We build motion units that dealers sell to makers of assembly and test machines. Several dealers ask for a closed, motor-driven linear slide for long benches, delivered ready to bolt down.

1. Travel 1,050 mm, lying flat. Payload 30 kg, its centre of gravity up to 50 mm to either side of the centreline.
2. Speed 250 mm/s. Thrust 680 N continuous and 2,030 N peak, acting at the load face.
3. Return to a position within ±0.03 mm from either direction.
4. Motor: the dealers' 400 W, 220 V servo, 1.27 N m rated and 3.8 N m peak. It has a 60 mm square flange, 50 mm pilot, four 5.5 mm holes on a 70 mm circle and a 14 x 30 mm shaft. A dealer must be able to change it without opening the guide.
5. The bed is flat, with two rows of twelve M5 threads, 68 mm between rows and 100 mm pitch, screwed from above. Two 5 mm pins stand 6 mm high in the front row, one 50 mm after the first thread and one 50 mm after the last.
6. Customers' load plates take four M6 screws at 75 mm along by 65 mm across, and two 5 mm pins midway, 65 mm apart across.
7. Room: 1,450 mm overall length; 100 mm beyond the first bed threads at the drive end; 50 mm to the front and 150 mm to the back of the centreline; 90 mm above the bed; nothing below it. Mass up to 14 kg.
8. Dry halls with dust and light chips. The top stays closed over the whole travel. Greasing from the front, covers on.
9. 24 V signals for both ends and home, settable from the front. A broken end-signal lead must stop travel.
10. A runaway at peak thrust must not bring metal against metal.
11. 300 a year, built to order.

We have our own machining, sheet metal and assembly shops, and regular suppliers of castings, extrusions, mouldings, forgings, heat treatment, grinding, plating and motion components.

The designer's answer:

## What the loads come to

- **Off-centre payload.** With ball rows 42 mm apart, the nearer row carries 300/2 + 300 × 50/42 = 507 N. The other is lifted with 207 N, so each row must hold both ways.
- **Peak thrust at the load face.** The face lies 37 mm above the screw, which gives 2,030 × 0.037 = 75 N m of pitch.
- **Bed screws from above.** Their 8.5 mm heads leave 68 − 8.5 = 59.5 mm for everything that stands between them.

## Four choices that set the layout

| Choice | Option | At the brief's limits | Result |
|---|---|---|---|
| Drive | Toothed belt | A 30 mm pulley needs 680 × 0.015 = 10.2 N m, so a gearbox of over 8:1 with its own play | Loses |
| | Ball screw | Direct thrust, nut without play | Chosen |
| Motor | In line | 24.5 + 13 block + about 50 of shafts + 78 motor = about 165 mm past the first threads; 100 allowed | Loses |
| | Above or below | Breaks the 90 mm height or the flat bed | Loses |
| | Folded to the back | 83.5 mm past the threads | Chosen |
| Guide | Two bought size 15 rails | Beside the 28 mm nut, 34 mm blocks put the rails 31 mm from the centreline, over the bed screws at 34 mm | Loses |
| | One such rail | Rows about 16 mm apart, so over twice the row load | Loses |
| | Raceways in the body | Rows 42 mm apart | Chosen |
| Seal | Bellows | Folded to a seventh, they take 175 mm at each end: over 1,500 mm | Loses |
| | Steel strip | Adds no length | Chosen |

## Screw: lead against whip

A 5 mm lead would need 3,000 rpm for 250 mm/s. A 20 mm lead would give only 1.27 × 2π/0.020 × 0.85 = 339 N. A 10 mm lead gives 680 N, and 2,030 N at 3.8 N m, at 1,500 rpm. The 0.85 is assumed, and nothing is left for drag in the guide, wipers and seals.

The screw is 16 mm, with a 13.2 mm root. Whip is worst with the carriage at the drive end, where 1,121 mm runs free from nut to far bearing. With the nut holding that end firmly, the critical speed is about 1,980 rpm, so 1,500 is 76% of it; the usual limit is 80%. If the nut only hinges the screw, the figure drops to about 1,270 rpm, and a thicker screw is needed. Buckling is worst at the other end: 4π² × 206,000 × 1,490/1,099² = 10 kN, against 2.03 kN.

## The thrust path

| Link | Peak duty | What it gives |
|---|---|---|
| Belt, HTD 5M, 15 wide, 24:24 teeth | 3.8/0.0191 = 199 N | To be tested at peak |
| Screw and nut | 2,030 N | 10.8 kN rating |
| Four M3 retainer screws | 2,030/4/5.03 | 101 MPa |
| Two upper M4 block screws, below the thrust line, with the block tilting about its foot | 2,030 × 40.5 × 29/(2 × (29² + 6.5²)) = 1,350 N each | 1,350/8.78 = 154 MPa |

A back-to-back pair of 7001 bearings in the drive block takes thrust both ways. The far end runs in a 6900 that slides in its block, so the screw can grow. Neither block is pinned: each floats 0.25 mm on its screws, is centred by the nut run up to it, and is then clamped.

## Guide in an aluminium body

The body is a 6063 extrusion of about 1,890 mm²: 1,890 × 1,240 × 2.7 × 10⁻⁶ = 6.3 kg. In steel it would weigh 18 kg and break the mass limit alone. Two hardened raceways lie in channels with the lips rolled over them. Their grooves are ground after that, in one holding on the foot and pin datums, so errors of rolling don't reach the balls.

The slider runs on two circuits of 42 balls, 4 mm each, with 18 in each open row, 16 of them clear of the eased ends. Gothic-arch grooves touch each ball at 45° both ways and so carry the lifted row. The pitch moment puts 37,500 × 32/(6,190 × cos 45°) = 274 N on the outermost of the 16, where 6,190 mm² is the sum of their squared distances from the middle. The payload adds 507/(16 × cos 45°) = 45 N.

## A strip that lifts over the carriage

The strip is 0.1 x 54 mm over a 38 mm opening and lies on two magnetic tapes. Inside the carriage it rises 11.9 mm over two rollers. Its tightest curve, R60, gives 193,000 × 0.1/(2 × 60) = 160 MPa, all elastic. The table is therefore two bars joined by a low bridge, with the strip passing above the bridge.

## Pieces and how they are made

| Pieces | Material | Process | What it asks of the shape |
|---|---|---|---|
| Body | 6063-T6 | Extruded, milled, anodised | One section; stock on foot and channels |
| Raceways, slider | 100Cr6 | Milled soft, hardened, ground | Reliefs at groove roots |
| End blocks, motor plate, belt cover, table | 6061-T6 | Milled, anodised | Inside corners to suit cutters |
| Return caps, end caps | Acetal | Moulded | Draft; no slides |
| Strip rollers | Acetal | Turned | Plain tube |
| Bearing retainer; spacers | 11SMnPb30; C45 | Turned, blackened | Bearing faces square to the bore |
| Sealing strip | Stainless 301, hard | Cut, edges polished | Flat |
| Ball retainers | Stainless 301 | Wire bent | One plane |
| Top cover, clamps, flag, wiper plates | Stainless 304 | Laser cut; flag bent | Flat blanks |
| Sensor plates; motor nuts | DC01; S355 | Laser cut, tapped, zinc plated; plates bent | Threads cut after the laser |
| Wipers; buffers | NBR; TPU | Cut from sheet; from tube | Constant section |

Screw, bearings, seals, pulleys, belt, motor, sensors, balls and fasteners are bought.

## Signals, leads and end stops

Three slot sensors stand on plates that clamp anywhere along the front T-slot. The limits trip 2 and 3.5 mm beyond the stroke, and the polyurethane buffers stand 4.5 and 6.5 mm beyond it. The limit outputs conduct while lit, so a broken lead reads as a limit. The leads run along the neck, the far limit's mostly in the T-slot, then round the drive block under the belt box, and end in plugs behind the body. No cable moves.

## Assembly and service

1. Slide in the raceways, roll the lips, grind the grooves, wash, and glue in the tapes.
2. Fill the slider with balls, bolt in the nut on its screw, and build the drive block on to the screw.
3. Feed this into the body from the drive end. Clamp the drive block with the nut beside it, slide the sensors' nuts into the T-slot, then clamp the far block likewise.
4. Fit the table, strip, top cover, belt drive and sensors.

To change the motor, take off the belt cover, whose screws are reached through the 14 mm gap between motor and body. Slide the motor 3 mm inward, and the belt comes off the screw's flangeless pulley. The strip comes out once the top cover and clamps are off.

## Check against the brief

| Need | Verdict |
|---|---|
| 1. Travel, payload | Travel met, 1,050 mm; guide life with 30 kg off centre to be tested |
| 2. Speed, thrust | Not shown yet: run the screw at 1,500 rpm for whip, and measure thrust at the load face. If thrust is short, fit a smaller motor pulley and a shorter belt, as the motor has speed to spare. Belt, bearing pair and end balls at peak to be tested |
| 3. ±0.03 mm | To be tested; the motor's encoder can't see play or stretch in the screw, nor its growth of 1,099 × 11.5 × 10⁻⁶ = 0.013 mm per kelvin. If it fails, a linear scale must be added |
| 4. Motor | Met: 50.2 mm pilot slot, four M5 on 70 mm, 14 mm pulley bore; changed with the guide shut |
| 5, 6. Bed, load plate | Met: 2 × 12 holes at 68 x 100 mm, pin holes 8 mm deep 50 mm after the first and last; four M6 at 75 x 65 mm, two 5 mm pin holes 65 mm apart |
| 7. Room | Met: 1,314 long; 83.5 at the drive end; 45 front; 128 back with the motor slid out; 78 high; nothing below the foot |
| 7. Mass | 12 kg estimated; to be weighed |
| 8. Closed top, greasing | Strip covers the opening by 8 mm each side; dust to be tested. Front nipple: met |
| 9. Signals | Met, with the drive's limit inputs set to stop when their signal is lost |
| 10. Runaway | To be tested on the buffers |
| 11. 300 a year | Processes suit it; not costed |

Trade-offs I accept:

- The motor has no brake, so the slide must not stand upright.
- Whip leaves half the motor's speed unused.
- The raceways can't be changed by a dealer.
- The M6 threads in the table have 2 mm of wall toward the strip's tunnel.
- One front bed screw lies under the home sensor's plate, which must be slid aside to reach it.

design.py (build123d, millimetres) builds the pieces and their assembly, and ends with product, the parts list, where each made piece names the folder of its shop programs. Its other words: bodies: what moves as one, the first standing still; joins: how the copies of a body hold; joints: a tree, each at 0 in the pose drawn; flexible: thin and springy; couples: gears, screws, belts and cables; cables: drawn only; order: each copy with the way it comes from, and how far; show: about six seconds of the product at work; stands: false if it is held, hung or bolted down; mounted: what a wall, door or bench holds; set: formed after fitting; bends: pressed aside as the other moves; in_place: wound, tied or threaded where it sits; carries: the load of its use; yearly: how many are made in a year; spec: the ratings, loads, sizes and flows of such a product; aside: pushed off its place meanwhile; drives: what moves each axis; tools: tool points with their payload; unit: two parts of one bought reducer or screw. Part 1 of 2:

FILE: design.py
"""Ball screw linear module, size 80: 16 x 10 screw, 1050 stroke, built-in ball guide, 400 W servo folded beside the body.

x runs along the body from its drive end, y across it toward the motor, z up from the foot."""
import math

from build123d import *


# ---- Axis
STROKE = 1050
CARRIAGE_X = 94  # middle of the carriage at the start of its stroke
AXIS_Z = 41  # screw and motor shaft
LEAD_IN = 0.5

# ---- Threads, ISO metric coarse
PITCH = {3: 0.5, 4: 0.7, 5: 0.8, 6: 1}
TAP_DRILL = {3: 2.5, 4: 3.3, 5: 4.2, 6: 5}
CLEARANCE = {3: 3.4, 4: 4.5, 5: 5.5}
CAP_HEAD = {3: 5.5, 4: 7, 5: 8.5}  # ISO 4762
BUTTON_HEAD = {3: (5.7, 1.65), 5: (9.5, 2.75)}  # ISO 7380
HEX_KEY = {3: 2.5, 4: 3, 5: 4}
COUNTERBORE = {4: (7.5, 4.4), 5: (9, 5.4)}
DRILL_POINT = 140
DOWEL_D, DOWEL_L, DOWEL_DEPTH = 4, 10, 5.5  # ISO 2338 m6; it locates in a 4 H7 hole
DOWEL_SEAT = 3.98  # the hole that it is pressed into
DOWEL_LEAD_IN = 0.3

# ---- Body
BODY_L, BODY_H = 1240, 63
FOOT_W, RELIEF_W, RELIEF_H = 80, 42, 3  # relief between the two lands of the foot
RECESS_W, RECESS_Z = 77, (9, 23.5)
LEDGE_W, LEDGE_Z, LEDGE_CHAMFER = 82, 37, 1.5
NECK_W, BAND_W, BAND_Z = 54, 57, 53
T_SLOT_Z, T_SLOT_MOUTH, T_SLOT_LIP, T_SLOT_H, T_SLOT_DEPTH = 58, 3.4, 1.5, 5.8, 5  # for ISO 4032 M3 nuts
MOUTH_W, ROOM_W, ROOM_TOP, FLOOR_Z = 38, 43, 51.5, 10.5
TAPE_Y, TAPE_L, TAPE_W, TAPE_T, TAPE_REBATE = 20.7, BODY_L - 1, 3, 1, (3.3, 1.1)
BASE_HOLE_X, BASE_HOLE_PITCH, BASE_HOLE_COUNT, BASE_HOLE_Y = 24.5, 100, 12, 34  # for ISO 4762 M5 screws
DATUM_X, DATUM_D, DATUM_RUN, DATUM_DEPTH = (74.5, 1174.5), 5, 2, 8  # H7 hole and slot for pins in the foot, whose sides are milled with them
END_SCREW_Y, END_SCREW_Z, END_TAP_DEPTH = 33, (7, 29.5), 13
END_SCREWS = [(s * END_SCREW_Y, z) for s in (-1, 1) for z in END_SCREW_Z]
CLIP_AT, CLIP_TAP_DEPTH = (112, 5), 6  # x, z of the sensor leads' clip on the back of the foot

# ---- Ball guide
BALL_D, BALL_COUNT, BALL_Z = 4, 42, 18  # balls in each of the two circuits
LOAD_Y, RETURN_Y, RETURN_D = 21, 13, 4.4
TURN_R, TURN_Y = (LOAD_Y - RETURN_Y) / 2, (LOAD_Y + RETURN_Y) / 2
ARCH_R, CONTACT_ANGLE = 0.54 * BALL_D, 45  # Gothic arch
ROOT_W, SLIDER_ROOT, RACE_ROOT = 1.5, 2.4, 3.25  # relief at the root of a groove: width, and reach from the balls' centre
CROWN = [(0, 0.25), (1.5, 0.02), (9, -0.02)]  # ends of the slider's grooves: distance from the mouth, room round the ball
RACE_ENTRY = [(0, 0.3), (5, -0.05)]  # ends of the raceways' grooves, likewise
RACE_L = BODY_L - 3  # as sawn; it grows in hardening, and must stay clear of both end blocks
RACE_T, RACE_H, RACE_PLAY = 4.6, 9.6, 0.06  # it slides into its channel with this play, which the rolling closes
RACE_LIP, FURROW = 0.7, (0.9, 1.2, 0.6)  # lips rolled over its edges; the roller's furrows: middle from the channel, width, depth
SLIDER_L, SLIDER_W, SLIDER_Z = 80, 41, (11.5, 26)
HOUSING_W, HOUSING_TOP, SEAT_L = 36, 59.5, 41
CAP_SEAT_DEPTH, CAP_SEAT_H = 1.5, 7.3
ROW_L = SLIDER_L - 2 * CAP_SEAT_DEPTH
RETURN_CAP_L, RETURN_CAP_W, RETURN_CAP_H, RETURN_DRAFT = 8.7, 42.4, 3.6, 0.6
SCOOP_R, SCOOP_X, PEG_AT, PEG_D, PEG_H = 1.75, 3.2, (6, 10.5), 2, 1.5
WIRE_D, WIRE_PLAY, WIRE_ANGLE, WIRE_R = 0.8, 0.04, 45, 1.6  # ball retainer; it follows each turn through this angle
RETURN_SCREW_Y, RETURN_TAP_DEPTH = 4.5, 10.5
SLEEVE, SLEEVE_HOLE_D, SLEEVE_SEAT = (3.2, 5, 12), 5.05, 2  # steel sleeves locate the caps and bear the screws; the wiper, squeezed by 13%, presses the cap home
WIPER_T, WIPER_PLATE_T, WIPER_LIP, WIPER_HOLE_D = 1.5, 1, 0.3, 5.2
GREASE_X, GREASE_D, GREASE_CROSS_D = -5, 4, 2

# ---- Ball screw and its bearings
SCREW_D, SCREW_LEAD, THREAD_X = 16, 10, (12, 1232)  # the nut comes filled with oversize balls, which take out its axial play
THREAD_PCD, THREAD_GROOVE_R, THREAD_RUN_OUT = 16.6, 1.7, 7  # for 3.175 balls; root 13.2
JOURNAL_D, LOCK_THREAD_L, PULLEY_SEAT_D, TAIL_D, TAIL_L = 12, 10, 10, 10, 9
TAIL_SHOULDER = (13, 1)  # it touches the inner ring only
NUT_D, NUT_L, NUT_FLANGE, NUT_FLANGE_T, NUT_PCD, NUT_TAP_DEPTH = 28, 57, 36, 10, 38, 8  # DIN 69051 seat and holes, flange cut square
NUT_SEAT_X = NUT_FLANGE_T - SLIDER_L / 2
NUT_SEAT_DEPTH, NUT_STEP_Z, SCREW_WAY_D = 48, 22.7, 20
FIXED_D, FIXED_B, FIXED_RING = 28, 8, 17.1  # matched pair of 7001 in an H7 bore: outside, width, inner ring
FAR_D, FAR_B, FAR_RING = 22, 6, 13.8  # 6900, likewise
FIXED_X = (-11, -3)
FIXED_SHOULDER_X = FIXED_X[1] + FIXED_B
SPACER_D, SPACER_L = 16, 7
SEAL_D, SEAL_B, SEAL_DEPTH, SEAL_BACK_D = 22, 3, 3.5, 17  # a seal ring 16 x 22 x 3 runs on each spacer, in an H8 bore with a shoulder
RETAINER_D, RETAINER_T, RETAINER_PCD, RETAINER_TAP_DEPTH = 44, 3.5, 36, 8
PILOT_PLAY = 0.06
RETAINER_GAP = 0.8  # under its flange, so that its screws clamp the outer rings of the narrowest ISO 492 matched pair
LOCKNUT_D, LOCKNUT_FLATS, LOCKNUT_L = 22, 19, 8
LOCKNUT_X = FIXED_X[0] - SPACER_L - LOCKNUT_L
CIRCLIP_GROOVE = (9.6, 1.1)  # DIN 471, 10 x 1
DRIVE_BUFFER, FAR_BUFFER = (28, 18), (34, 24)  # outside and bore, 55 Shore D
BUFFER_L, BUFFER_SEAT, BUFFER_GRIP = 38.5, 5, 0.4

# ---- End blocks: each floats 0.25 on its screws, is centred by the ball nut run up to it, and is then clamped
BLOCK_LIFT = 0.5  # the blocks don't act as feet
DRIVE_T, DRIVE_W, DRIVE_TOP, EAR_W, EAR_Z, DRIVE_CHAMFER = 13, 62, 71, 78, 36, 1
RETAINER_NOSE = DRIVE_T + FIXED_X[0] + RETAINER_GAP
FAR_T, FAR_BORE_DEPTH, FAR_BLEND_R = 15, 20, 3
BLOCK_R, CORNER = 2, 2
SPIGOT_L, SPIGOT_W, SPIGOT_Z, SPIGOT_R = 16, 37.2, 22, 3
NUT_ENTRY_L, NUT_ENTRY_H, NUT_ENTRY_DEPTH = 7, 6, T_SLOT_DEPTH + 1
NUT_ENTRY_R = 2  # inside corners of that notch
PLATE_SCREWS = [(sy * 22.5, sz * 19) for sy in (-1, 1) for sz in (-1, 1)]

# ---- Belt box
MOTOR_Y = 85
BOX_Y, BOX_H = (-30, 117), 62
PLATE_T, COVER_L, COVER_CHAMFER = 10, 36, 1.5
PLATE_X = -DRIVE_T - PLATE_T
COVER_WALL, COVER_R, COVER_PIN_HOLE = 2.5, 6.5, 4.2
COVER_BOSS_Y, COVER_BOSS_Z, COVER_SCREW_Y, COVER_PIN_Y, COVER_SCREW_Z, COVER_TAP_DEPTH = (31, 53), 21.8, 47, 38, 25.5, 9
MOTOR_SLIDE = (-3, 1)  # travel of the motor for tensioning the belt
PILOT_SLOT_W = 50.2
MOTOR_NUT_W, MOTOR_NUT_T, MOTOR_NUT_R, NUT_POCKET_W = 10, 5, 2.5, 10.3  # square nuts that bridge the slots
NUT_POCKET_DEPTH = MOTOR_NUT_T + 0.5  # the nuts lie below the cover's rim
BELT_X, BELT_W, BELT_PITCH, PULLEY_TEETH = -37, 15, 5, 24  # HTD 5M
BELT_TEETH = PULLEY_TEETH + 2 * MOTOR_Y // BELT_PITCH
BELT_BACK, BELT_LAND, BELT_TOOTH = 1.17, 0.57, [(0.58, 1.94), (1.07, 1.61), (1.44, 0.97), (1.8, 0)]
PULLEY_OD, PULLEY_GROOVE, PULLEY_FACE, PULLEY_FLANGE, PULLEY_HUB = 37.05, (2.16, 3.25, 3.05, 1.48), 17, (42, 1.5), (27, 8)
PULLEY_L = PULLEY_HUB[1] + 2 * PULLEY_FLANGE[1] + PULLEY_FACE
PULLEY_MID = PULLEY_L - PULLEY_FLANGE[1] - PULLEY_FACE / 2
SCREW_PULLEY_X, MOTOR_PULLEY_X = BELT_X - PULLEY_MID, BELT_X + PULLEY_MID  # hub ends
SCREW_KEY, MOTOR_KEY = (3, 16, 1.8), (5, 20, 3)  # DIN 6885 A: width, length, depth in the shaft
SCREW_KEY_X, MOTOR_KEY_X = -45.5, -18

# ---- Servo motor, 60 frame: pilot 50, four holes on PCD 70, shaft 14 x 30
MOTOR_SQUARE, MOTOR_L, MOTOR_CASE_L, MOTOR_FLANGE_T, MOTOR_CORNER = 60, 78, 58, 8, 4.5
MOTOR_FLAT, MOTOR_NOTCH_R = 40, 5
TIE_POCKET, TIE_AT, TIE_HEAD = (4.5, 7, 5.5), (56, 16.5), (4, 2)  # screws of the rear cover, one in each face
MOTOR_PILOT, MOTOR_PCD, MOTOR_SHAFT = (50, 3), 70, (14, 30)
ENCODER_FLAT, ENCODER_LOBE, ENCODER_LOBE_CHAMFER = 25, 48, 3
POWER_SOCKET, ENCODER_SOCKET = (41, 4, 19, 25), (68, -12, 20, 20)  # x, z, length, height
SOCKET_T, SOCKET_CAP = 8, (9, 16, 4)
STATOR_X, STATOR_D, STATOR_BORE, STATOR_SLOTS, WINDING_L = (11.5, 44.5), 56, 35, 12, 3
MOTOR_BEARING, MOTOR_BEARING_X = (15, 32, 9), (-1.5, 48)  # 6002
ENCODER_ROOM, ENCODER_DISC_X, ENCODER_BOARD_X = 44, 62, 66

# ---- Carriage
TABLE_L, TABLE_W, TABLE_Z, BAR_TOP, PAD_TOP = 94, 80, 64, 76, 78
TUNNEL_W, PAD_L, PAD_INSET = 55, 18, 1
PAD_X, PAD_Y, PAD_DOWEL = 37.5, 32.5, (5, 6)  # four M6 and two 5 H7 for the load
PAD_GAP = (PAD_L / 2, PAD_X - PAD_L / 2 + 0.5)
BRIDGE_T, BRIDGE_R = 7.5, 2.5
TABLE_SCREW_X, TABLE_SCREW_Y, TABLE_SPOT, TABLE_TAP_DEPTH = 14, 13, (10, 3), 8.5
TABLE_SCREWS = [(sx * TABLE_SCREW_X, sy * TABLE_SCREW_Y) for sx in (-1, 1) for sy in (-1, 1)]
TABLE_DOWEL_RUN = 1  # the far dowel stands in a slot, which takes up the error of their pitch
TOP_T, TOP_PLAY, TOP_TAP_DEPTH = PAD_TOP - BAR_TOP - 1, 0.25, 6.5
TOP_SCREWS = [(sx * PAD_X / 2, sy * PAD_Y) for sx in (-1, 1) for sy in (-1, 1)]
SIDE_Z = 68.5  # roller axles, grease nipple and flag screws
NIPPLE_X, NIPPLE_TAP_DEPTH = -13, 6
GREASE_WAY_D, GREASE_WAY_Y, GREASE_CHANNEL_H = 2.5, 12, 6.2  # it slants past the table's screw
ROLLER_X, ROLLER_D, ROLLER_BORE, ROLLER_L, AXLE_L = 27, 8, 4.1, 54.4, 65
AXLE_SCREW_L = 5  # a set screw holds each axle, so that the rollers can be changed
CAP_L, CAP_PLAN, CAP_NOSE_Z, CAP_WALL, CAP_DRAFT = 20, [(0, 39.8), (16, 36), (20, 31.5)], 71.2, 2, 1
TONGUE_L, TONGUE_W, TONGUE_T, STUD_X, STUD_Y, STUD_SEAT = 9, 48, 2.5, 4.5, 15, (5, 1)

# ---- Sealing strip
STRIP_W, STRIP_T = 54, 0.1
CREST_R, TOE_R, STRIP_ANGLE = 160, 60, 18  # it is flat, and flexes like this inside the carriage, at 160 MPa
CLAMP_X, CLAMP_L, CLAMP_W, CLAMP_T, CLAMP_R, CLAMP_SCREW_Y, CLAMP_TAP_DEPTH = 5.5, 10, 51, 1, 2.5, 15, 6.5
STRIP_TAKE_UP = 1.2  # each way, in slots under the far clamp: the strip is drawn just taut, then clamped
LIP_GAP = 0.5  # between the end caps' lips and the strip where it lies on the body
CLAMP_AT = (CLAMP_X, BODY_L - CLAMP_X)
STRIP_X = (CLAMP_AT[0] - CLAMP_L / 2, CLAMP_AT[1] + CLAMP_L / 2)
CAP_Z = BODY_H + STRIP_T + CAP_WALL / 2  # underside of the end caps

# ---- Sensors and flag
BRACKET_L, BRACKET_T, BRACKET_R, BRACKET_Z, BRACKET_TOP, BRACKET_Y = 53, 1.5, 0.8, 44, 62, 45  # the shelf clears the mounting screws' heads by 0.5
BRACKET_X = (68, 121.5, 1171.5)  # near limit, home, far limit
SENSOR_SIDE = (1, -1, -1)  # the end of its plate that each sensor stands on
BRACKET_HOLE_X, SPARE_HOLE_X, SHEET_CORNER_R = 22.5, 3, 1
BEAM_Y, SENSOR_HOLE_Y = 37.5, 3.5  # the sensor's plastic foot takes 0.3 N m on its screws, 500 N on the shelf's three threads
SENSOR_W, SENSOR_H, SENSOR_SLOT, SENSOR_FLOOR, SENSOR_TAB_T, SENSOR_BACK_T = 13.6, 16, 5, 7, 3.5, 5
SENSOR_MOUTH, SENSOR_LAMP_D = (3, 11, 2.8), 2.5  # recess that the lead leaves by; indicator
SENSOR_X = (-3.5, 3.5, 10.5, 17, 22)  # from its screws: end, fork, back, socket, end
FLAG_L, FLAG_T, FLAG_R, FLAG_Z, FLAG_JOG_Z, FLAG_ANGLE, FLAG_SCREW_X, FLAG_TAP_DEPTH = 17, 1, 1, (52.5, 73), 63.4, 30, 4, 5.5
LEAD_D, LEAD_R = 2.4, 7.5
CLIP_W, CLIP_T, CLIP_BORE, CLIP_REACH = 9, 1, 5.2, 7.5
SENSOR_PLUG, POWER_PLUG, ENCODER_PLUG = (10, 36), (18, 54), (16, 54)  # diameter, length
SENSOR_PLUG_AT, POWER_PLUG_AT, ENCODER_PLUG_AT = [(215, y) for y in (47, 58, 69)], (150, 73), (150, 92)  # x, y

LOW = (Align.CENTER, Align.CENTER, Align.MIN)
XP, XN, YP, YN, ZP, ZN = (1, 0, 0), (-1, 0, 0), (0, 1, 0), (0, -1, 0), (0, 0, 1), (0, 0, -1)


# ---------------------------------------------------------------- features that recur
def facing(at, way):
    """A place whose z points along way."""
    return Location(Plane(origin=at, z_dir=way))


def both_sides(half):
    """A symmetric outline from the corners of its right half, bottom to top."""
    return half + [(-c[0], *c[1:]) for c in half[::-1]]


def outline(corners):
    """A face from corners (u, v) or (u, v, radius)."""
    with BuildSketch() as sketch:
        Polygon(*[c[:2] for c in corners], align=None)
        for r in {c[2] for c in corners if len(c) > 2 and c[2]}:
            rounded = [c[:2] for c in corners if c[2:] == (r,)]
            fillet([v for v in sketch.vertices() if any(math.dist((v.X, v.Y), c) < 1e-6 for c in rounded)], r)
    return sketch.sketch


def on_circle(pcd):
    """Four places at 45 degrees on a bolt circle."""
    a = pcd / 2 * math.cos(math.radians(45))
    return [(su * a, sv * a) for su in (-1, 1) for sv in (-1, 1)]


def bore(places, way, d, depth, lead_in=0, point=False):
    """Holes that go in along way, flat at the bottom or with the drill's point."""
    tip = d / 2 / math.tan(math.radians(DRILL_POINT / 2)) if point else 0
    mouth = [(d / 2 + lead_in, 0), (d / 2, lead_in)] if lead_in else [(d / 2, 0)]
    with BuildPart(mode=Mode.PRIVATE) as cutter:
        with BuildSketch(Plane.XZ):
            Polygon((0, 0), *mouth, (d / 2, depth), (0, depth + tip), align=None)
        revolve(axis=Axis.Z)
    with Locations(*[facing(at, way) for at in places]):
        add(cutter.part, mode=Mode.SUBTRACT)


def tap_drill_depth(m, depth):
    return depth + 3 * PITCH[m]


def tapped(places, way, m, depth):
    bore(places, way, TAP_DRILL[m], tap_drill_depth(m, depth), point=True)
    bore(places, way, m, depth)


def dowel_holes(places, way, d=DOWEL_D, depth=DOWEL_DEPTH):
    bore(places, way, round(d - 0.2, 1), depth + 0.6, point=True)
    bore(places, way, d, depth, lead_in=DOWEL_LEAD_IN)


def screw_holes(places, way, m, through):
    bore(places, way, CLEARANCE[m], through)
    bore(places, way, *COUNTERBORE[m])


def gothic_arch(root):
    """Section of a ball groove about the ball's centre: each flank is an arc that touches the ball at the contact angle, and a relief parts them."""
    with BuildSketch() as arch:
        Circle(ARCH_R)
        for k in range(4):
            with PolarLocations(ARCH_R - BALL_D / 2, 1, CONTACT_ANGLE + 90 * k):
                Circle(ARCH_R, mode=Mode.INTERSECT)
        SlotOverall(2 * root, ROOT_W)
    return arch.sketch


def flare(places, way, profile):
    """Eases the mouths of ball grooves, so that the balls come under load by degrees."""
    with BuildPart(mode=Mode.PRIVATE) as cutter:
        with BuildSketch(Plane.XZ):
            Polygon((0, 0), *[(BALL_D / 2 + room, depth) for depth, room in profile], (0, profile[-1][0]), align=None)
        revolve(axis=Axis.Z)
    with Locations(*[facing(at, way) for at in places]):
        add(cutter.part, mode=Mode.SUBTRACT)


# ---------------------------------------------------------------- body and guide
def channel_edge(stock, rolled):
    """Upper half of a raceway's channel, (y, height over the balls), from the wall to the channel's back."""
    wall, back, half = ROOM_W / 2, ROOM_W / 2 + RACE_T - stock, RACE_H / 2
    if not rolled:
        return [(y, half + RACE_PLAY / 2 - stock) for y in (wall, back)]
    middle, width, depth = FURROW
    return [(wall, half + middle + width / 2), (wall + depth, half + middle), (wall, half + middle - width / 2), (wall, half - RACE_LIP), (wall + RACE_LIP, half), (back, half)]


def body_section(stock=0, rolled=True):
    """The extrusion, (y, z, radius); stock is left on the foot, on its sides and in the raceway channels."""
    foot, recess, ledge, neck, band, mouth, room = (w / 2 for w in (FOOT_W, RECESS_W, LEDGE_W, NECK_W, BAND_W, MOUTH_W, ROOM_W))
    lip, back, r = band - T_SLOT_LIP, band - T_SLOT_DEPTH, 0.4
    rebate_w, rebate_depth = TAPE_REBATE
    channel = channel_edge(stock, rolled)
    slot = [(band, T_SLOT_MOUTH / 2), (lip, T_SLOT_MOUTH / 2), (lip, T_SLOT_H / 2), (back, T_SLOT_H / 2)]
    return both_sides([
        (RELIEF_W / 2, RELIEF_H), (RELIEF_W / 2 + RELIEF_H + stock, -stock), (foot + stock, -stock),
        (foot + stock, RECESS_Z[0], stock), (recess, RECESS_Z[0], r), (recess, RECESS_Z[1], r), (ledge, RECESS_Z[1], r),
        (ledge, LEDGE_Z - LEDGE_CHAMFER), (ledge - LEDGE_CHAMFER, LEDGE_Z), (neck, LEDGE_Z, r), (neck, BAND_Z, r), (band, BAND_Z, r),
        *[(y, T_SLOT_Z - z, r) for y, z in slot], *[(y, T_SLOT_Z + z, r) for y, z in slot[::-1]],
        (band, BODY_H - LEAD_IN), (band - LEAD_IN, BODY_H),
        (mouth + rebate_w, BODY_H), (mouth + rebate_w, BODY_H - rebate_depth), (mouth, BODY_H - rebate_depth), (mouth, ROOM_TOP + room - mouth), (room, ROOM_TOP),
        *[(y, BALL_Z + z) for y, z in channel], *[(y, BALL_Z - z) for y, z in channel[::-1]],
        (room, FLOOR_Z, 1)])


def base_holes():
    return [(BASE_HOLE_X + k * BASE_HOLE_PITCH, s * BASE_HOLE_Y) for s in (-1, 1) for k in range(BASE_HOLE_COUNT)]


def make_body(rolled=True):
    """With its lips rolled over the raceways."""
    with BuildPart() as body:
        with BuildSketch(Plane.YZ):
            add(outline(body_section(rolled=rolled)))
        extrude(amount=BODY_L)
        bore([(x, y, 0) for x, y in base_holes()], ZP, CLEARANCE[5], LEDGE_Z)
        dowel_holes([(DATUM_X[0], -BASE_HOLE_Y, 0)], ZP, DATUM_D, DATUM_DEPTH)
        with BuildSketch():
            with Locations((DATUM_X[1], -BASE_HOLE_Y)):
                SlotCenterToCenter(DATUM_RUN, DATUM_D)
        extrude(amount=DATUM_DEPTH, mode=Mode.SUBTRACT)
        for x, way in ((0, XP), (BODY_L, XN)):
            tapped([(x, y, z) for y, z in END_SCREWS], way, 4, END_TAP_DEPTH)
        tapped([(CLIP_AT[0], FOOT_W / 2, CLIP_AT[1])], YN, 3, CLIP_TAP_DEPTH)
    return body.part


def make_raceway():
    """Its grooved face lies on y = 0, its back toward +y."""
    ball_y = LOAD_Y - ROOM_W / 2
    with BuildPart() as race:
        Box(RACE_L, RACE_T, RACE_H, align=(Align.MIN, Align.MIN, Align.CENTER))
        chamfer(race.edges().filter_by(Axis.X).group_by(Axis.Y)[0], RACE_LIP)
        chamfer(race.faces().sort_by(Axis.Y)[-1].edges(), LEAD_IN)
        with BuildSketch(Plane.YZ):
            with Locations((ball_y, 0)):
                add(gothic_arch(RACE_ROOT))
        extrude(amount=RACE_L, mode=Mode.SUBTRACT)
        for x, way in ((0, XP), (RACE_L, XN)):
            flare([(x, ball_y, 0)], way, RACE_ENTRY)
    return race.part


def make_tape():
    with BuildPart() as tape:
        Box(TAPE_L, TAPE_W, TAPE_T, align=LOW)
    return tape.part


def make_slider():
    """About the screw's axis."""
    bottom, shoulder = (z - AXIS_Z for z in SLIDER_Z)
    top, row, end = TABLE_Z - AXIS_Z, BALL_Z - AXIS_Z, SLIDER_L / 2
    with BuildPart() as slider:
        with BuildSketch(Plane.YZ):
            Polygon(*both_sides([(SLIDER_W / 2, bottom), (SLIDER_W / 2, shoulder), (HOUSING_W / 2, shoulder), (HOUSING_W / 2, top)]), align=None)
            with Locations((-LOAD_Y, row), (LOAD_Y, row)):
                add(gothic_arch(SLIDER_ROOT), mode=Mode.SUBTRACT)
            with Locations((-RETURN_Y, row), (RETURN_Y, row)):
                Circle(RETURN_D / 2, mode=Mode.SUBTRACT)
        extrude(amount=end, both=True)
        with BuildSketch(Plane.XZ):
            with Locations((-end, HOUSING_TOP - AXIS_Z), (end, HOUSING_TOP - AXIS_Z)):  # only the table's seat rises above the body
                Rectangle(SLIDER_L - SEAT_L, BODY_H, align=(Align.CENTER, Align.MIN))
            with Locations((-end, NUT_STEP_Z - AXIS_Z)):  # step for the nut's flange
                Rectangle(2 * NUT_FLANGE_T, BODY_H, align=(Align.CENTER, Align.MIN))
            with Locations((-end, row), (end, row)):  # seats of the return caps
                Rectangle(2 * CAP_SEAT_DEPTH, CAP_SEAT_H)
        extrude(amount=SLIDER_W, both=True, mode=Mode.SUBTRACT)
        bore([(NUT_SEAT_X, 0, 0)], XP, NUT_D, NUT_SEAT_DEPTH, lead_in=LEAD_IN)
        bore([(end, 0, 0)], XN, SCREW_WAY_D, SLIDER_L)
        tapped([(NUT_SEAT_X, y, z) for y, z in on_circle(NUT_PCD)], XP, 5, NUT_TAP_DEPTH)
        for x, way in ((-ROW_L / 2, XP), (ROW_L / 2, XN)):
            flare([(x, s * LOAD_Y, row) for s in (-1, 1)], way, CROWN)
            tapped([(x, s * RETURN_SCREW_Y, row) for s in (-1, 1)], way, 3, RETURN_TAP_DEPTH)
            bore([(x, s * RETURN_SCREW_Y, row) for s in (-1, 1)], way, SLEEVE_HOLE_D, SLEEVE_SEAT)
        tapped([(x, y, top) for x, y in TABLE_SCREWS], ZN, 5, TABLE_TAP_DEPTH)
        dowel_holes([(s * TABLE_SCREW_X, 0, top) for s in (-1, 1)], ZN, DOWEL_SEAT)
        bore([(GREASE_X, 0, top)], ZN, GREASE_D, TABLE_Z - BALL_Z, point=True)  # grease to the nut
        bore([(GREASE_X, -SLIDER_W / 2, row)], YP, GREASE_CROSS_D, SLIDER_W)  # and on into both return bores and the roots of the grooves
    return slider.part


def return_cap_outside():
    with BuildPart(mode=Mode.PRIVATE) as cap:
        with BuildSketch():
            Rectangle(RETURN_CAP_L, RETURN_CAP_W, align=(Align.MIN, Align.CENTER))
        extrude(amount=-RETURN_CAP_H, taper=RETURN_DRAFT)
        with BuildSketch(Plane.YZ.offset(SCOOP_X)):  # scoops that lift the balls out of the raceways
            with Locations((-LOAD_Y, 0), (LOAD_Y, 0)):
                Circle(SCOOP_R)
            Rectangle(2 * RETURN_CAP_W, 2 * SCOOP_R, align=(Align.CENTER, Align.MIN), mode=Mode.SUBTRACT)
        extrude(amount=RETURN_CAP_L - SCOOP_X - LEAD_IN)
    return cap.part


def wire_turn():
    """Radius at which the ball retainer lines the outside of a turn; x from the cap's seat and y of the start of its straight tail."""
    r, a = TURN_R + (RETURN_D + WIRE_D) / 2, math.radians(WIRE_ANGLE)
    return r, (r + WIRE_R) * math.sin(a), TURN_Y + (r + WIRE_R) * math.cos(a) - WIRE_R


def make_return_cap():
    """Half of a cap: two such halves, welded face to face on z = 0, turn the balls of both circuits."""
    (_, tail_x, tail_y), slit = wire_turn(), (WIRE_D + WIRE_PLAY) / 2
    wire_way = [(SCOOP_X, tail_y - slit), (RETURN_CAP_L, tail_y - slit), (RETURN_CAP_L, tail_y + slit), (tail_x, tail_y + slit), (tail_x, LOAD_Y + BALL_D), (SCOOP_X, LOAD_Y + BALL_D)]
    with BuildPart() as cap:
        add(return_cap_outside())
        with Locations((0, -TURN_Y, 0), (0, TURN_Y, 0)):
            Torus(TURN_R, RETURN_D / 2, rotation=(0, 0, 180), mode=Mode.SUBTRACT)
        bore([(0, s * RETURN_SCREW_Y, 0) for s in (-1, 1)], XP, SLEEVE_HOLE_D, RETURN_CAP_L)
        with BuildSketch():
            Polygon(*wire_way, align=None)
            mirror(about=Plane.XZ)
        extrude(amount=-slit, mode=Mode.SUBTRACT)
        with Locations((*PEG_AT, 0)):  # peg and hole are the weld's shear joint; the 0.2 that melts off the peg isn't drawn
            Cylinder(PEG_D / 2, PEG_H, align=LOW)
        bore([(PEG_AT[0], -PEG_AT[1], 0)], ZN, PEG_D, PEG_H + 0.3)
    return cap.part


def wire_tail():
    return RETURN_CAP_L - 0.1 - wire_turn()[1]


def make_ball_retainer():
    """A wire that keeps the open row in the slider, and leads the balls on a tangent into the caps, where its tails stick."""
    r = wire_turn()[0]
    with BuildPart() as wire:
        with BuildLine() as path:
            row = Line((0, TURN_Y + r), (ROW_L / 2, TURN_Y + r))
            turn = JernArc(row @ 1, row % 1, r, -WIRE_ANGLE)
            knee = JernArc(turn @ 1, turn % 1, WIRE_R, WIRE_ANGLE)
            Line(knee @ 1, knee @ 1 + Vector(wire_tail(), 0))
        with BuildSketch(Plane.YZ):
            with Locations((TURN_Y + r, 0)):
                Circle(WIRE_D / 2)
        sweep(path=path.line)
        mirror(about=Plane.YZ)
    return wire.part


def wiper_screws():
    return [(s * RETURN_SCREW_Y, 0) for s in (-1, 1)]


def wiper_outline():
    """With a round lip at each end that sweeps the raceway's groove."""
    side, lip = SLIDER_W / 2, BALL_D / 2 + WIPER_LIP
    lower = [(side, -RETURN_CAP_H, 0.5), (side, -lip), (LOAD_Y + lip, -lip, lip - 0.1)]
    return both_sides(lower + [(c[0], -c[1], *c[2:]) for c in lower[::-1]])


def make_wiper():
    with BuildPart() as wiper:
        with BuildSketch():
            add(outline(wiper_outline()))
            with Locations(*wiper_screws()):
                Circle(WIPER_HOLE_D / 2, mode=Mode.SUBTRACT)
        extrude(amount=WIPER_T)
    return wiper.part


def make_wiper_plate():
    with BuildPart() as plate:
        with BuildSketch():
            RectangleRounded(SLIDER_W, 2 * RETURN_CAP_H, 1)
            with Locations(*wiper_screws()):
                Circle(CLEARANCE[3] / 2, mode=Mode.SUBTRACT)
        extrude(amount=WIPER_PLATE_T)
    return plate.part


def ball_circuit():
    """(x, y) of the balls of one circuit: along the loaded row, round a turn, back through the return bore, round the other turn."""
    half = ROW_L + math.pi * TURN_R
    for k in range(BALL_COUNT):
        lap, s = divmod((k + 0.5) * 2 * half / BALL_COUNT, half)
        a = max(s - ROW_L, 0) / TURN_R
        x, y = min(s, ROW_L) - ROW_L / 2 + TURN_R * math.sin(a), TURN_R * math.cos(a)
        yield (-x, TURN_Y - y) if lap else (x, TURN_Y + y)


# ---------------------------------------------------------------- end blocks, about the screw's axis, with the face against the body on x = 0
def about_axis(corners):
    return [(c[0], c[1] - AXIS_Z, *c[2:]) for c in corners]


def drive_block_outline():
    ear, side = EAR_W / 2, DRIVE_W / 2
    return about_axis(both_sides([(ear, BLOCK_LIFT), (ear, EAR_Z, BLOCK_R), (side, EAR_Z), (side, DRIVE_TOP - CORNER), (side - CORNER, DRIVE_TOP)]))


def far_block_outline(undercut=0):
    """undercut: how far below the band the neck starts to widen toward it."""
    foot, neck, band = FOOT_W / 2, NECK_W / 2, BAND_W / 2
    return about_axis(both_sides([(foot, BLOCK_LIFT), (foot, LEDGE_Z, BLOCK_R), (neck, LEDGE_Z, FAR_BLEND_R), (neck, BAND_Z - undercut), (band, BAND_Z), (band, BODY_H - LEAD_IN), (band - LEAD_IN, BODY_H)]))


def spigot_outline():
    return about_axis(both_sides([(SPIGOT_W / 2, SPIGOT_Z, SPIGOT_R), (SPIGOT_W / 2, BODY_H)]))


def spigot(side, buffer):
    """Reaches into the body; it holds the buffer and takes the strip clamp's screws."""
    way = (-side, 0, 0)
    with BuildPart(mode=Mode.PRIVATE) as boss:
        with BuildSketch(Plane.YZ):
            add(outline(spigot_outline()))
        extrude(amount=side * SPIGOT_L)
        chamfer(boss.faces().sort_by(Axis.X)[-1 if side > 0 else 0].edges(), LEAD_IN)
    add(boss.part)
    bore([(side * SPIGOT_L, 0, 0)], way, buffer[0] - BUFFER_GRIP, BUFFER_SEAT, lead_in=LEAD_IN)
    tapped([(side * CLAMP_X, s * CLAMP_SCREW_Y, BODY_H - AXIS_Z) for s in (-1, 1)], ZN, 3, CLAMP_TAP_DEPTH)


def make_drive_block():
    with BuildPart() as block:
        with BuildSketch(Plane.YZ):
            add(outline(drive_block_outline()))
        extrude(amount=-DRIVE_T)
        chamfer(block.faces().sort_by(Axis.X)[0].edges(), DRIVE_CHAMFER)
        spigot(1, DRIVE_BUFFER)
        bore([(-DRIVE_T, 0, 0)], XP, SEAL_BACK_D, DRIVE_T + SPIGOT_L)
        bore([(FIXED_SHOULDER_X, 0, 0)], XP, SEAL_D, SEAL_DEPTH, lead_in=LEAD_IN)
        bore([(-DRIVE_T, 0, 0)], XP, FIXED_D, DRIVE_T + FIXED_SHOULDER_X, lead_in=LEAD_IN)
        tapped([(-DRIVE_T, y, z) for y, z in on_circle(RETAINER_PCD)], XP, 3, RETAINER_TAP_DEPTH)
        bore([(-DRIVE_T, y, z) for y, z in PLATE_SCREWS], XP, 5, DRIVE_T)
        screw_holes([(-DRIVE_T, y, z) for y, z in about_axis(END_SCREWS)], XP, 4, DRIVE_T)
    return block.part


def nut_entry(side):
    """Notch at the end of a T-slot."""
    back, out = side * (BAND_W / 2 - NUT_ENTRY_DEPTH), side * (BAND_W / 2 + NUT_ENTRY_H)
    low, high = T_SLOT_Z - NUT_ENTRY_H / 2, T_SLOT_Z + NUT_ENTRY_H / 2
    return about_axis([(back, low, NUT_ENTRY_R), (out, low), (out, high), (back, high, NUT_ENTRY_R)])


def make_far_block():
    with BuildPart() as block:
        with BuildSketch(Plane.YZ):
            add(outline(far_block_outline()))
        extrude(amount=FAR_T)
        with BuildSketch(Plane.YZ):
            add(outline(nut_entry(-1)))
            add(outline(nut_entry(1)))
        extrude(amount=NUT_ENTRY_L, mode=Mode.SUBTRACT)
        spigot(-1, FAR_BUFFER)
        bore([(BUFFER_SEAT - SPIGOT_L, 0, 0)], XP, FAR_D, FAR_BORE_DEPTH - BUFFER_SEAT, lead_in=LEAD_IN)  # the outer ring slides in it
        screw_holes([(FAR_T, y, z) for y, z in about_axis(END_SCREWS)], XN, 4, FAR_T)
    return block.part


def buffer_tube(outside, bore_d):
    with BuildPart() as buffer:
        with BuildSketch():
            Circle(outside / 2)
            Circle(bore_d / 2, mode=Mode.SUBTRACT)
        extrude(amount=BUFFER_L)
    return buffer.part


def make_drive_buffer():
    """It meets the nut's flange inside the heads of its screws."""
    return buffer_tube(*DRIVE_BUFFER)


def make_far_buffer():
    """Its bore passes over the far bearing."""
    return buffer_tube(*FAR_BUFFER)


def retainer_profile():
    """(r, z): the flange lies on z = 0, the nose below it bears on the outer rings and holds a seal."""
    nose, rim, hub, c = RETAINER_NOSE, (RETAINER_D - PILOT_PLAY) / 2, (FIXED_D - PILOT_PLAY) / 2, LEAD_IN
    return [(SEAL_D / 2 + c, -nose), (hub - c, -nose), (hub, c - nose), (hub, 0), (rim, 0), (rim, RETAINER_T - c), (rim - c, RETAINER_T),
            (SEAL_BACK_D / 2, RETAINER_T), (SEAL_BACK_D / 2, SEAL_DEPTH - nose), (SEAL_D / 2, SEAL_DEPTH - nose), (SEAL_D / 2, c - nose)]


def make_retainer():
    with BuildPart() as retainer:
        with BuildSketch(Plane.XZ):
            Polygon(*retainer_profile(), align=None)
        revolve(axis=Axis.Z)
        bore([(x, y, 0) for x, y in on_circle(RETAINER_PCD)], ZP, CLEARANCE[3], RETAINER_T)
    return retainer.part


def make_spacer():
    with BuildPart() as spacer:
        Cylinder(SPACER_D / 2, SPACER_L, align=LOW)
        Hole(JOURNAL_D / 2)
        chamfer(spacer.edges().filter_by(GeomType.CIRCLE), 0.3)
    return spacer.part


# ---------------------------------------------------------------- belt box, about the screw's axis
def box_outline():
    (y0, y1), z, c = BOX_Y, BOX_H / 2, CORNER
    return [(y0 + c, -z), (y1 - c, -z), (y1, c - z), (y1, z - c), (y1 - c, z), (y0 + c, z), (y0, z - c), (y0, c - z)]


def motor_bolts():
    return [(MOTOR_Y + y, z) for y, z in on_circle(MOTOR_PCD)]


def make_motor_plate():
    """Its face against the drive block lies on x = 0."""
    run, shift = MOTOR_SLIDE[1] - MOTOR_SLIDE[0], sum(MOTOR_SLIDE) / 2
    with BuildPart() as plate:
        with BuildSketch(Plane.YZ):
            add(outline(box_outline()))
            with Locations((MOTOR_Y + shift, 0)):
                SlotCenterToCenter(run, PILOT_SLOT_W, mode=Mode.SUBTRACT)
            with Locations(*[(y + shift, z) for y, z in motor_bolts()]):
                SlotCenterToCenter(run, CLEARANCE[5], mode=Mode.SUBTRACT)
        extrude(amount=-PLATE_T)
        with BuildSketch(Plane.YZ.offset(-PLATE_T)):  # pockets that keep the motor's nuts from turning
            with Locations(*[(y + shift, z) for y, z in motor_bolts()]):
                RectangleRounded(run + NUT_POCKET_W, NUT_POCKET_W, MOTOR_NUT_R)
        extrude(amount=NUT_POCKET_DEPTH, mode=Mode.SUBTRACT)
        bore([(0, 0, 0)], XN, RETAINER_D, PLATE_T, lead_in=LEAD_IN)  # pilot on the retainer
        screw_holes([(-PLATE_T, y, z) for y, z in PLATE_SCREWS], XP, 5, PLATE_T)
        screw_holes([(0, COVER_SCREW_Y, s * COVER_SCREW_Z) for s in (-1, 1)], XN, 4, PLATE_T)
        dowel_holes([(-PLATE_T, COVER_PIN_Y, s * COVER_SCREW_Z) for s in (-1, 1)], XP, DOWEL_SEAT)
    return plate.part


def make_motor_nut():
    with BuildPart() as nut:
        with BuildSketch():
            RectangleRounded(MOTOR_NUT_W, MOTOR_NUT_W, MOTOR_NUT_R)
        extrude(amount=MOTOR_NUT_T)
        bore([(0, 0, 0)], ZP, 5, MOTOR_NUT_T)
    return nut.part


def cover_room():
    """The pocket, waisted by the two bosses for screws and pins."""
    y0, y1, z = BOX_Y[0] + COVER_WALL, BOX_Y[1] - COVER_WALL, BOX_H / 2 - COVER_WALL
    (b0, b1), ramp = COVER_BOSS_Y, z - COVER_BOSS_Z
    lower = [(y0, -z, COVER_R), (b0 - ramp, -z, COVER_R), (b0, -COVER_BOSS_Z, 3), (b1 - 2, -COVER_BOSS_Z, 3), (b1 - 2 + ramp / 2, -z, COVER_R), (y1, -z, COVER_R)]
    return lower + [(y, -v, r) for y, v, r in lower[::-1]]


def make_belt_cover():
    """Its rim lies on x = 0."""
    with BuildPart() as cover:
        with BuildSketch(Plane.YZ):
            add(outline(box_outline()))
        extrude(amount=-COVER_L)
        chamfer(cover.faces().sort_by(Axis.X)[0].edges(), COVER_CHAMFER)
        with BuildSketch(Plane.YZ):
            add(outline(cover_room()))
        extrude(amount=COVER_WALL - COVER_L, mode=Mode.SUBTRACT)
        tapped([(0, COVER_SCREW_Y, s * COVER_SCREW_Z) for s in (-1, 1)], XN, 4, COVER_TAP_DEPTH)
        bore([(0, COVER_PIN_Y, s * COVER_SCREW_Z) for s in (-1, 1)], XN, COVER_PIN_HOLE, DOWEL_DEPTH, lead_in=0.3, point=True)
    return cover.part


# ---------------------------------------------------------------- carriage
def tunnel_window(side):
    """The opening at one end of the table's bridge, where the strip comes up over its roller."""
    x0, x1, y = side * SEAT_L / 2, side * (TABLE_L / 2 + 10), TUNNEL_W / 2
    return [(x0, -y, BRIDGE_R), (x1, -y), (x1, y), (x0, y, BRIDGE_R)]


def grease_way():
    """Start, direction and length of the drilling from the nipple's hole to the channel under the bridge."""
    start = Vector(NIPPLE_X, NIPPLE_TAP_DEPTH / 2 - TABLE_W / 2, SIDE_Z - TABLE_Z)
    run = Vector(GREASE_X, -GREASE_WAY_Y, start.Z) - start
    return tuple(start), tuple(run.normalized()), run.length


def make_table():
    """Two bars and a bridge; the origin is the middle of its underside."""
    bar, pad, side = BAR_TOP - TABLE_Z, PAD_TOP - TABLE_Z, SIDE_Z - TABLE_Z
    with BuildPart() as table:
        Box(TABLE_L, TABLE_W, bar, align=LOW)
        with BuildSketch(Plane.XY.offset(bar)):  # pads
            Rectangle(TABLE_L - 2 * PAD_INSET, TABLE_W - 2 * PAD_INSET)
            with Locations(*[(s * sum(PAD_GAP) / 2, 0) for s in (-1, 1)]):
                Rectangle(PAD_GAP[1] - PAD_GAP[0], TABLE_W, mode=Mode.SUBTRACT)
        extrude(amount=pad - bar)
        with Locations((0, 0, BRIDGE_T)):  # tunnel for the strip
            Box(TABLE_L, TUNNEL_W, pad, align=LOW, mode=Mode.SUBTRACT)
        with BuildSketch():
            add(outline(tunnel_window(-1)))
            add(outline(tunnel_window(1)))
        extrude(amount=pad, mode=Mode.SUBTRACT)
        with BuildSketch():  # grease channel over the slider
            with Locations((GREASE_X, -GREASE_WAY_Y / 2)):
                SlotCenterToCenter(GREASE_WAY_Y, GREASE_D, rotation=90)
        extrude(amount=GREASE_CHANNEL_H, mode=Mode.SUBTRACT)
        bore([(sx * PAD_X, sy * PAD_Y, pad) for sx in (-1, 1) for sy in (-1, 1)], ZN, 6, pad)
        dowel_holes([(0, s * PAD_Y, pad) for s in (-1, 1)], ZN, *PAD_DOWEL)
        tapped([(x, y, bar) for x, y in TOP_SCREWS], ZN, 3, TOP_TAP_DEPTH)
        bore([(x, y, BRIDGE_T) for x, y in TABLE_SCREWS], ZN, CLEARANCE[5], BRIDGE_T)
        bore([(x, y, BRIDGE_T) for x, y in TABLE_SCREWS], ZN, *TABLE_SPOT)
        dowel_holes([(-TABLE_SCREW_X, 0, 0)], ZP)
        with BuildSketch():
            with Locations((TABLE_SCREW_X, 0)):
                SlotCenterToCenter(TABLE_DOWEL_RUN, DOWEL_D)
        extrude(amount=DOWEL_DEPTH, mode=Mode.SUBTRACT)
        chamfer(table.edges(Select.LAST).group_by(Axis.Z)[0], DOWEL_LEAD_IN)
        dowel_holes([(s * ROLLER_X, TABLE_W / 2, side) for s in (-1, 1)], YN, DOWEL_D, AXLE_SCREW_L + AXLE_L)
        tapped([(s * ROLLER_X, TABLE_W / 2, side) for s in (-1, 1)], YN, 5, AXLE_SCREW_L + 1.5)
        tapped([(NIPPLE_X, -TABLE_W / 2, side)], YP, 6, NIPPLE_TAP_DEPTH)
        start, way, length = grease_way()
        bore([start], way, GREASE_WAY_D, length, point=True)
        tapped([(s * FLAG_SCREW_X, -TABLE_W / 2, side) for s in (-1, 1)], YP, 3, FLAG_TAP_DEPTH)
    return table.part


def make_roller():
    with BuildPart() as roller:
        Cylinder(ROLLER_D / 2, ROLLER_L, align=LOW)
        Hole(ROLLER_BORE / 2)
        chamfer(roller.edges().filter_by(GeomType.CIRCLE), 0.3)
    return roller.part


def top_cover_outline():
    end, side, notch = TABLE_L / 2, TABLE_W / 2, TUNNEL_W / 2 - TOP_PLAY
    tab = (PAD_GAP[0] + TOP_PLAY, PAD_GAP[1] - TOP_PLAY)
    quarter = [(tab[0], notch), (tab[0], side, 0.5), (tab[1], side, 0.5), (tab[1], notch), (end, notch, 0.5)]
    return both_sides([(c[0], -c[1], *c[2:]) for c in quarter] + quarter[::-1])


def make_top_cover():
    with BuildPart() as cover:
        with BuildSketch():
            add(outline(top_cover_outline()))
            with Locations(*TOP_SCREWS):
                Circle(CLEARANCE[3] / 2, mode=Mode.SUBTRACT)
        extrude(amount=TOP_T)
    return cover.part


def cap_wedge(wall=0):
    """The end cap's sloped outside, or with wall the room under it, which is open toward the table."""
    high, low = BAR_TOP - CAP_Z, CAP_NOSE_Z - CAP_Z
    (_, root), (knee_x, knee), (_, nose) = CAP_PLAN
    half = [(0, root - wall), (knee_x - wall / 2, knee - wall), (CAP_L - wall, nose - wall / 2)]
    roof = [(CAP_L, low), (0, high)]
    if wall:
        half.insert(0, (-CAP_L, root - wall))
        roof = [(CAP_L, low - wall), (TONGUE_T, high - TONGUE_T), (-CAP_L, high - TONGUE_T)]
    with BuildPart(mode=Mode.PRIVATE) as wedge:
        with BuildSketch():
            Polygon(*[(x, -y) for x, y in half], *half[::-1], align=None)
        extrude(amount=high, taper=CAP_DRAFT)
        with BuildSketch(Plane.XZ):
            Polygon((half[0][0], 0), (CAP_L, 0), *roof, align=None)
        extrude(amount=TABLE_W, both=True, mode=Mode.INTERSECT)
    return wedge.part


def make_end_cap():
    """Its back lies against the table on x = 0, its rim on z = 0."""
    high = BAR_TOP - CAP_Z
    with BuildPart() as cap:
        add(cap_wedge())
        add(cap_wedge(CAP_WALL), mode=Mode.SUBTRACT)
        with BuildSketch(Plane.XZ):  # tongue under the top cover
            slope = (BAR_TOP - CAP_NOSE_Z) / CAP_L
            Polygon((-TONGUE_L, high - TONGUE_T), (1, high - TONGUE_T), (1, high - slope), (0, high), (-TONGUE_L, high), align=None)
        extrude(amount=TONGUE_W / 2, both=True)
        with BuildSketch(Plane.XZ):  # lip that lays the strip down
            with BuildLine():
                lip = ThreePointArc((CAP_L - CAP_WALL, 0), (CAP_L - CAP_WALL / 2, BODY_H + STRIP_T + LIP_GAP - CAP_Z), (CAP_L, 0))
                Line(lip @ 1, lip @ 0)
            make_face()
        extrude(amount=STRIP_W / 2, both=True)
        studs = [(-STUD_X, s * STUD_Y, high) for s in (-1, 1)]
        bore(studs, ZN, CLEARANCE[3], TONGUE_T)
        bore(studs, ZN, *STUD_SEAT)
    return cap.part


def strip_wave():
    """The crest's height over the body, the length of the straight between crest and toe, and half the wave's length."""
    a, reach = math.radians(STRIP_ANGLE), CREST_R - ROLLER_D / 2
    height = SIDE_Z - BODY_H + CREST_R - math.sqrt(reach ** 2 - ROLLER_X ** 2)
    straight = (height - (CREST_R + TOE_R) * (1 - math.cos(a))) / math.sin(a)
    return height, straight, (CREST_R + TOE_R) * math.sin(a) + straight * math.cos(a)


def make_strip():
    """With the wave in which it flexes over the carriage's rollers. Its underside lies on z = 0."""
    a, (height, _, half) = math.radians(STRIP_ANGLE), strip_wave()
    toe, apex = half - TOE_R * math.tan(a / 2), height + CREST_R * (1 / math.cos(a) - 1)
    lean = STRIP_T * math.tan(a / 2)
    under = [(CARRIAGE_X - toe, 0, TOE_R), (CARRIAGE_X, apex, CREST_R), (CARRIAGE_X + toe, 0, TOE_R)]
    over = [(CARRIAGE_X - toe - lean, STRIP_T, TOE_R - STRIP_T), (CARRIAGE_X, apex + STRIP_T / math.cos(a), CREST_R + STRIP_T), (CARRIAGE_X + toe + lean, STRIP_T, TOE_R - STRIP_T)]
    with BuildPart() as strip:
        with BuildSketch(Plane.XZ):
            add(outline([(STRIP_X[0], 0), *under, (STRIP_X[1], 0), (STRIP_X[1], STRIP_T), *over[::-1], (STRIP_X[0], STRIP_T)]))
        extrude(amount=STRIP_W / 2, both=True)
        bore([(CLAMP_AT[0], s * CLAMP_SCREW_Y, 0) for s in (-1, 1)], ZP, CLEARANCE[3], STRIP_T)
        with BuildSketch():
            with Locations(*[(CLAMP_AT[1], s * CLAMP_SCREW_Y) for s in (-1, 1)]):
                SlotCenterToCenter(2 * STRIP_TAKE_UP, CLEARANCE[3])
        extrude(amount=STRIP_T, mode=Mode.SUBTRACT)
    return strip.part

def make_strip_clamp():
    with BuildPart() as clamp:
        with BuildSketch():
            RectangleRounded(CLAMP_L, CLAMP_W, CLAMP_R)
            with Locations((0, -CLAMP_SCREW_Y), (0, CLAMP_SCREW_Y)):
                Circle(CLEARANCE[3] / 2, mode=Mode.SUBTRACT)
        extrude(amount=CLAMP_T)
    return clamp.part


# ---------------------------------------------------------------- sensor plates and flag
def bracket_holes():
    """Four pairs of M3 holes in the shelf, so that the sensor goes at either end or in the middle; the plate's back lies on y = 0."""
    return [(sx * x, BAND_W / 2 - BEAM_Y + sy * SENSOR_HOLE_Y) for x in (BRACKET_HOLE_X, SPARE_HOLE_X) for sx in (-1, 1) for sy in (-1, 1)]


def make_sensor_plate():
    """The shelf's top lies on z = 0."""
    t, reach, high = BRACKET_T, BAND_W / 2 - BRACKET_Y, BRACKET_TOP - BRACKET_Z
    with BuildPart() as plate:
        with BuildSketch(Plane.YZ):
            add(outline([(reach, -t), (0, -t, BRACKET_R + t), (0, high), (-t, high), (-t, 0, BRACKET_R), (reach, 0)]))
        extrude(amount=BRACKET_L / 2, both=True)
        fillet(plate.edges().filter_by(Axis.Z).group_by(Axis.Y)[0] + plate.edges().filter_by(Axis.Y).group_by(Axis.Z)[-1], SHEET_CORNER_R)
        bore([(s * BRACKET_HOLE_X, 0, T_SLOT_Z - BRACKET_Z) for s in (-1, 1)], YN, CLEARANCE[3], t)
        bore([(x, y, 0) for x, y in bracket_holes()], ZN, 3, t)
    return plate.part


def flag_jog():
    """How far the blade is set in under the table, and how far down that takes."""
    inset = TABLE_W / 2 + FLAG_T / 2 - BEAM_Y
    return inset, inset / math.tan(math.radians(FLAG_ANGLE))


def make_flag():
    """Its face against the table lies on y = 0, its screws on z = 0."""
    (inset, drop), t, r = flag_jog(), FLAG_T, FLAG_R
    bottom, top, knee = FLAG_Z[0] - SIDE_Z, FLAG_Z[1] - SIDE_Z, FLAG_JOG_Z - SIDE_Z
    lean = t * math.tan(math.radians(FLAG_ANGLE / 2))
    with BuildPart() as flag:
        with BuildSketch(Plane.YZ):
            add(outline([(0, top), (-t, top), (-t, knee - lean, r + t), (inset - t, knee - drop - lean, r), (inset - t, bottom), (inset, bottom), (inset, knee - drop, r + t), (0, knee, r)]))
        extrude(amount=FLAG_L / 2, both=True)
        corners = flag.edges().filter_by(Axis.Y).group_by(Axis.Z)
        fillet(corners[0] + corners[-1], SHEET_CORNER_R)
        bore([(s * FLAG_SCREW_X, 0, 0) for s in (-1, 1)], YN, CLEARANCE[3], t)
    return flag.part


# ---------------------------------------------------------------- bought units
def keyway(x, shaft_d, key):
    with Locations((x, 0, shaft_d / 2 - key[2])):
        add(make_key(key), mode=Mode.SUBTRACT)


def turned(steps):
    """A shaft along x from steps (x0, x1, diameter)."""
    with BuildPart(mode=Mode.PRIVATE) as shaft:
        with BuildSketch():
            Polygon((steps[0][0], 0), *[(x, d / 2) for x0, x1, d in steps for x in (x0, x1)], (steps[-1][1], 0), align=None)
        revolve(axis=Axis.X)
        ends = shaft.edges().filter_by(GeomType.CIRCLE).sort_by(Axis.X)
        chamfer([ends[0], ends[-1]], LEAD_IN)
    return shaft.part


def make_ball_screw():
    """Rolled right-hand thread, with the ends turned down."""
    shoulder, land, groove = SCREW_PULLEY_X + PULLEY_L, THREAD_X[1] - TAIL_SHOULDER[1], THREAD_X[1] + FAR_B
    with BuildPart(mode=Mode.PRIVATE) as turn:
        with BuildLine() as path:
            Helix(SCREW_LEAD, SCREW_LEAD, THREAD_PCD / 2)
        with BuildSketch(Plane.XZ):
            with Locations((THREAD_PCD / 2, 0)):
                Circle(THREAD_GROOVE_R)
        sweep(path=path.line, is_frenet=True)
    with BuildPart() as screw:
        add(turned([(SCREW_PULLEY_X, shoulder, PULLEY_SEAT_D - 0.01), (shoulder, THREAD_X[0], JOURNAL_D), (THREAD_X[0], land, SCREW_D),
                    (land, THREAD_X[1], TAIL_SHOULDER[0]), (THREAD_X[1], groove, TAIL_D), (groove, groove + CIRCLIP_GROOVE[1], CIRCLIP_GROOVE[0]), (groove + CIRCLIP_GROOVE[1], THREAD_X[1] + TAIL_L, TAIL_D)]))
        keyway(SCREW_KEY_X, PULLEY_SEAT_D, SCREW_KEY)
        with Locations(*[facing((x, 0, 0), XP) for x in range(THREAD_X[0] - THREAD_RUN_OUT, THREAD_X[1], SCREW_LEAD)]):
            add(turn.part, mode=Mode.SUBTRACT)
    return screw.part


def make_ball_nut():
    """Its flange seats on x = 0."""
    with BuildPart() as nut:
        with BuildSketch(Plane.YZ):
            Rectangle(NUT_FLANGE, NUT_FLANGE)
            Circle(NUT_PCD / 2 + 5, mode=Mode.INTERSECT)
        extrude(amount=-NUT_FLANGE_T)
        groove = GREASE_X - NUT_SEAT_X
        add(turned([(-1, groove - 2, NUT_D - 0.02), (groove - 2, groove + 2, NUT_D - 3), (groove + 2, NUT_L - NUT_FLANGE_T, NUT_D - 0.02)]))
        bore([(0, y, z) for y, z in on_circle(NUT_PCD)], XN, CLEARANCE[5], NUT_FLANGE_T)
        bore([(-NUT_FLANGE_T, 0, 0)], XP, SCREW_D + 0.2, NUT_L)
        bore([(groove, 0, 0)], ZP, GREASE_CROSS_D, NUT_D)
    return nut.part


def make_ring(bore_d, outside, width):
    with BuildPart() as ring:
        Cylinder(outside / 2, width, align=LOW)
        Hole(bore_d / 2)
        chamfer(ring.edges().filter_by(GeomType.CIRCLE), 0.3)
    return ring.part


def make_outer_ring(inner_ring, outside, width):
    """With the balls and the cage."""
    return make_ring(inner_ring + 0.1, outside, width)


def make_seal():
    """Its back lies on z = 0, its open side faces the bearings."""
    shaft, rim = SPACER_D / 2, SEAL_D / 2
    with BuildPart() as seal:
        with BuildSketch(Plane.XZ):
            Polygon((shaft + 0.8, 0), (rim - 0.3, 0), (rim, 0.3), (rim, SEAL_B), (rim - 0.9, SEAL_B), (rim - 0.9, 1), (shaft + 1.3, 1),
                    (shaft + 0.7, SEAL_B - 0.4), (shaft, SEAL_B - 0.4), (shaft, SEAL_B - 1), align=None)
        revolve(axis=Axis.Z)
    return seal.part


def make_sleeve():
    bore_d, outside, length = SLEEVE
    with BuildPart() as sleeve:
        Cylinder(outside / 2, length, align=LOW)
        chamfer(sleeve.edges().filter_by(GeomType.CIRCLE), 0.15)
        Hole(bore_d / 2)
    return sleeve.part


def make_locknut():
    with BuildPart() as nut:
        with BuildSketch():
            Circle(LOCKNUT_D / 2)
            Rectangle(LOCKNUT_FLATS, LOCKNUT_FLATS, mode=Mode.INTERSECT)
            Circle(JOURNAL_D / 2, mode=Mode.SUBTRACT)
        extrude(amount=LOCKNUT_L)
        for way in (XP, YP):
            bore([(0, 0, LOCKNUT_L / 2)], way, 3, LOCKNUT_D)
    return nut.part


def make_circlip():
    inner = CIRCLIP_GROOVE[0] / 2
    with BuildPart() as clip:
        with BuildSketch():
            with Locations((0, 0.4)):
                Circle(inner + 1.4)
            with Locations((0, -inner)):
                Rectangle(8.4, 5.6)
            Circle(inner + 3.3, mode=Mode.INTERSECT)
            Circle(inner, mode=Mode.SUBTRACT)
            Rectangle(2.4, 2 * TAIL_D, align=(Align.CENTER, Align.MAX), mode=Mode.SUBTRACT)
            with Locations((-2.7, -6), (2.7, -6)):
                Circle(0.75, mode=Mode.SUBTRACT)
        extrude(amount=1)
    return clip.part


def make_key(key):
    with BuildPart(mode=Mode.PRIVATE) as piece:
        with BuildSketch():
            SlotOverall(key[1], key[0])
        extrude(amount=key[0])
    return piece.part


def key_top(shaft_d, key):
    return shaft_d / 2 - key[2] + key[0]


def make_pulley(bore_d, key, flanged):
    """Its hub ends on z = 0; the keyway points along x."""
    (depth, mouth, floor, corner), rim = PULLEY_GROOVE, PULLEY_FLANGE[1] * flanged
    with BuildPart() as pulley:
        Cylinder(PULLEY_HUB[0] / 2, PULLEY_HUB[1], align=LOW)
        if flanged:
            with Locations((0, 0, PULLEY_HUB[1]), (0, 0, PULLEY_L - rim)):
                Cylinder(PULLEY_FLANGE[0] / 2, rim, align=LOW)
        with BuildSketch(Plane.XY.offset(PULLEY_HUB[1] + rim)):
            Circle(PULLEY_OD / 2)
            with PolarLocations(PULLEY_OD / 2, PULLEY_TEETH, 180 / PULLEY_TEETH):
                add(outline([(0.3, mouth / 2), (-depth, floor / 2, corner), (-depth, -floor / 2, corner), (0.3, -mouth / 2)]), mode=Mode.SUBTRACT)
        extrude(amount=PULLEY_L - PULLEY_HUB[1] - 2 * rim)
        with BuildSketch():
            Circle(bore_d / 2)
            Rectangle(key_top(bore_d, key) + 0.2, key[0], align=(Align.MIN, Align.CENTER))
        extrude(amount=PULLEY_L, mode=Mode.SUBTRACT)
        for way in (XP, YP):
            bore([(0, 0, PULLEY_HUB[1] / 2)], way, 4, PULLEY_HUB[0])
    return pulley.part
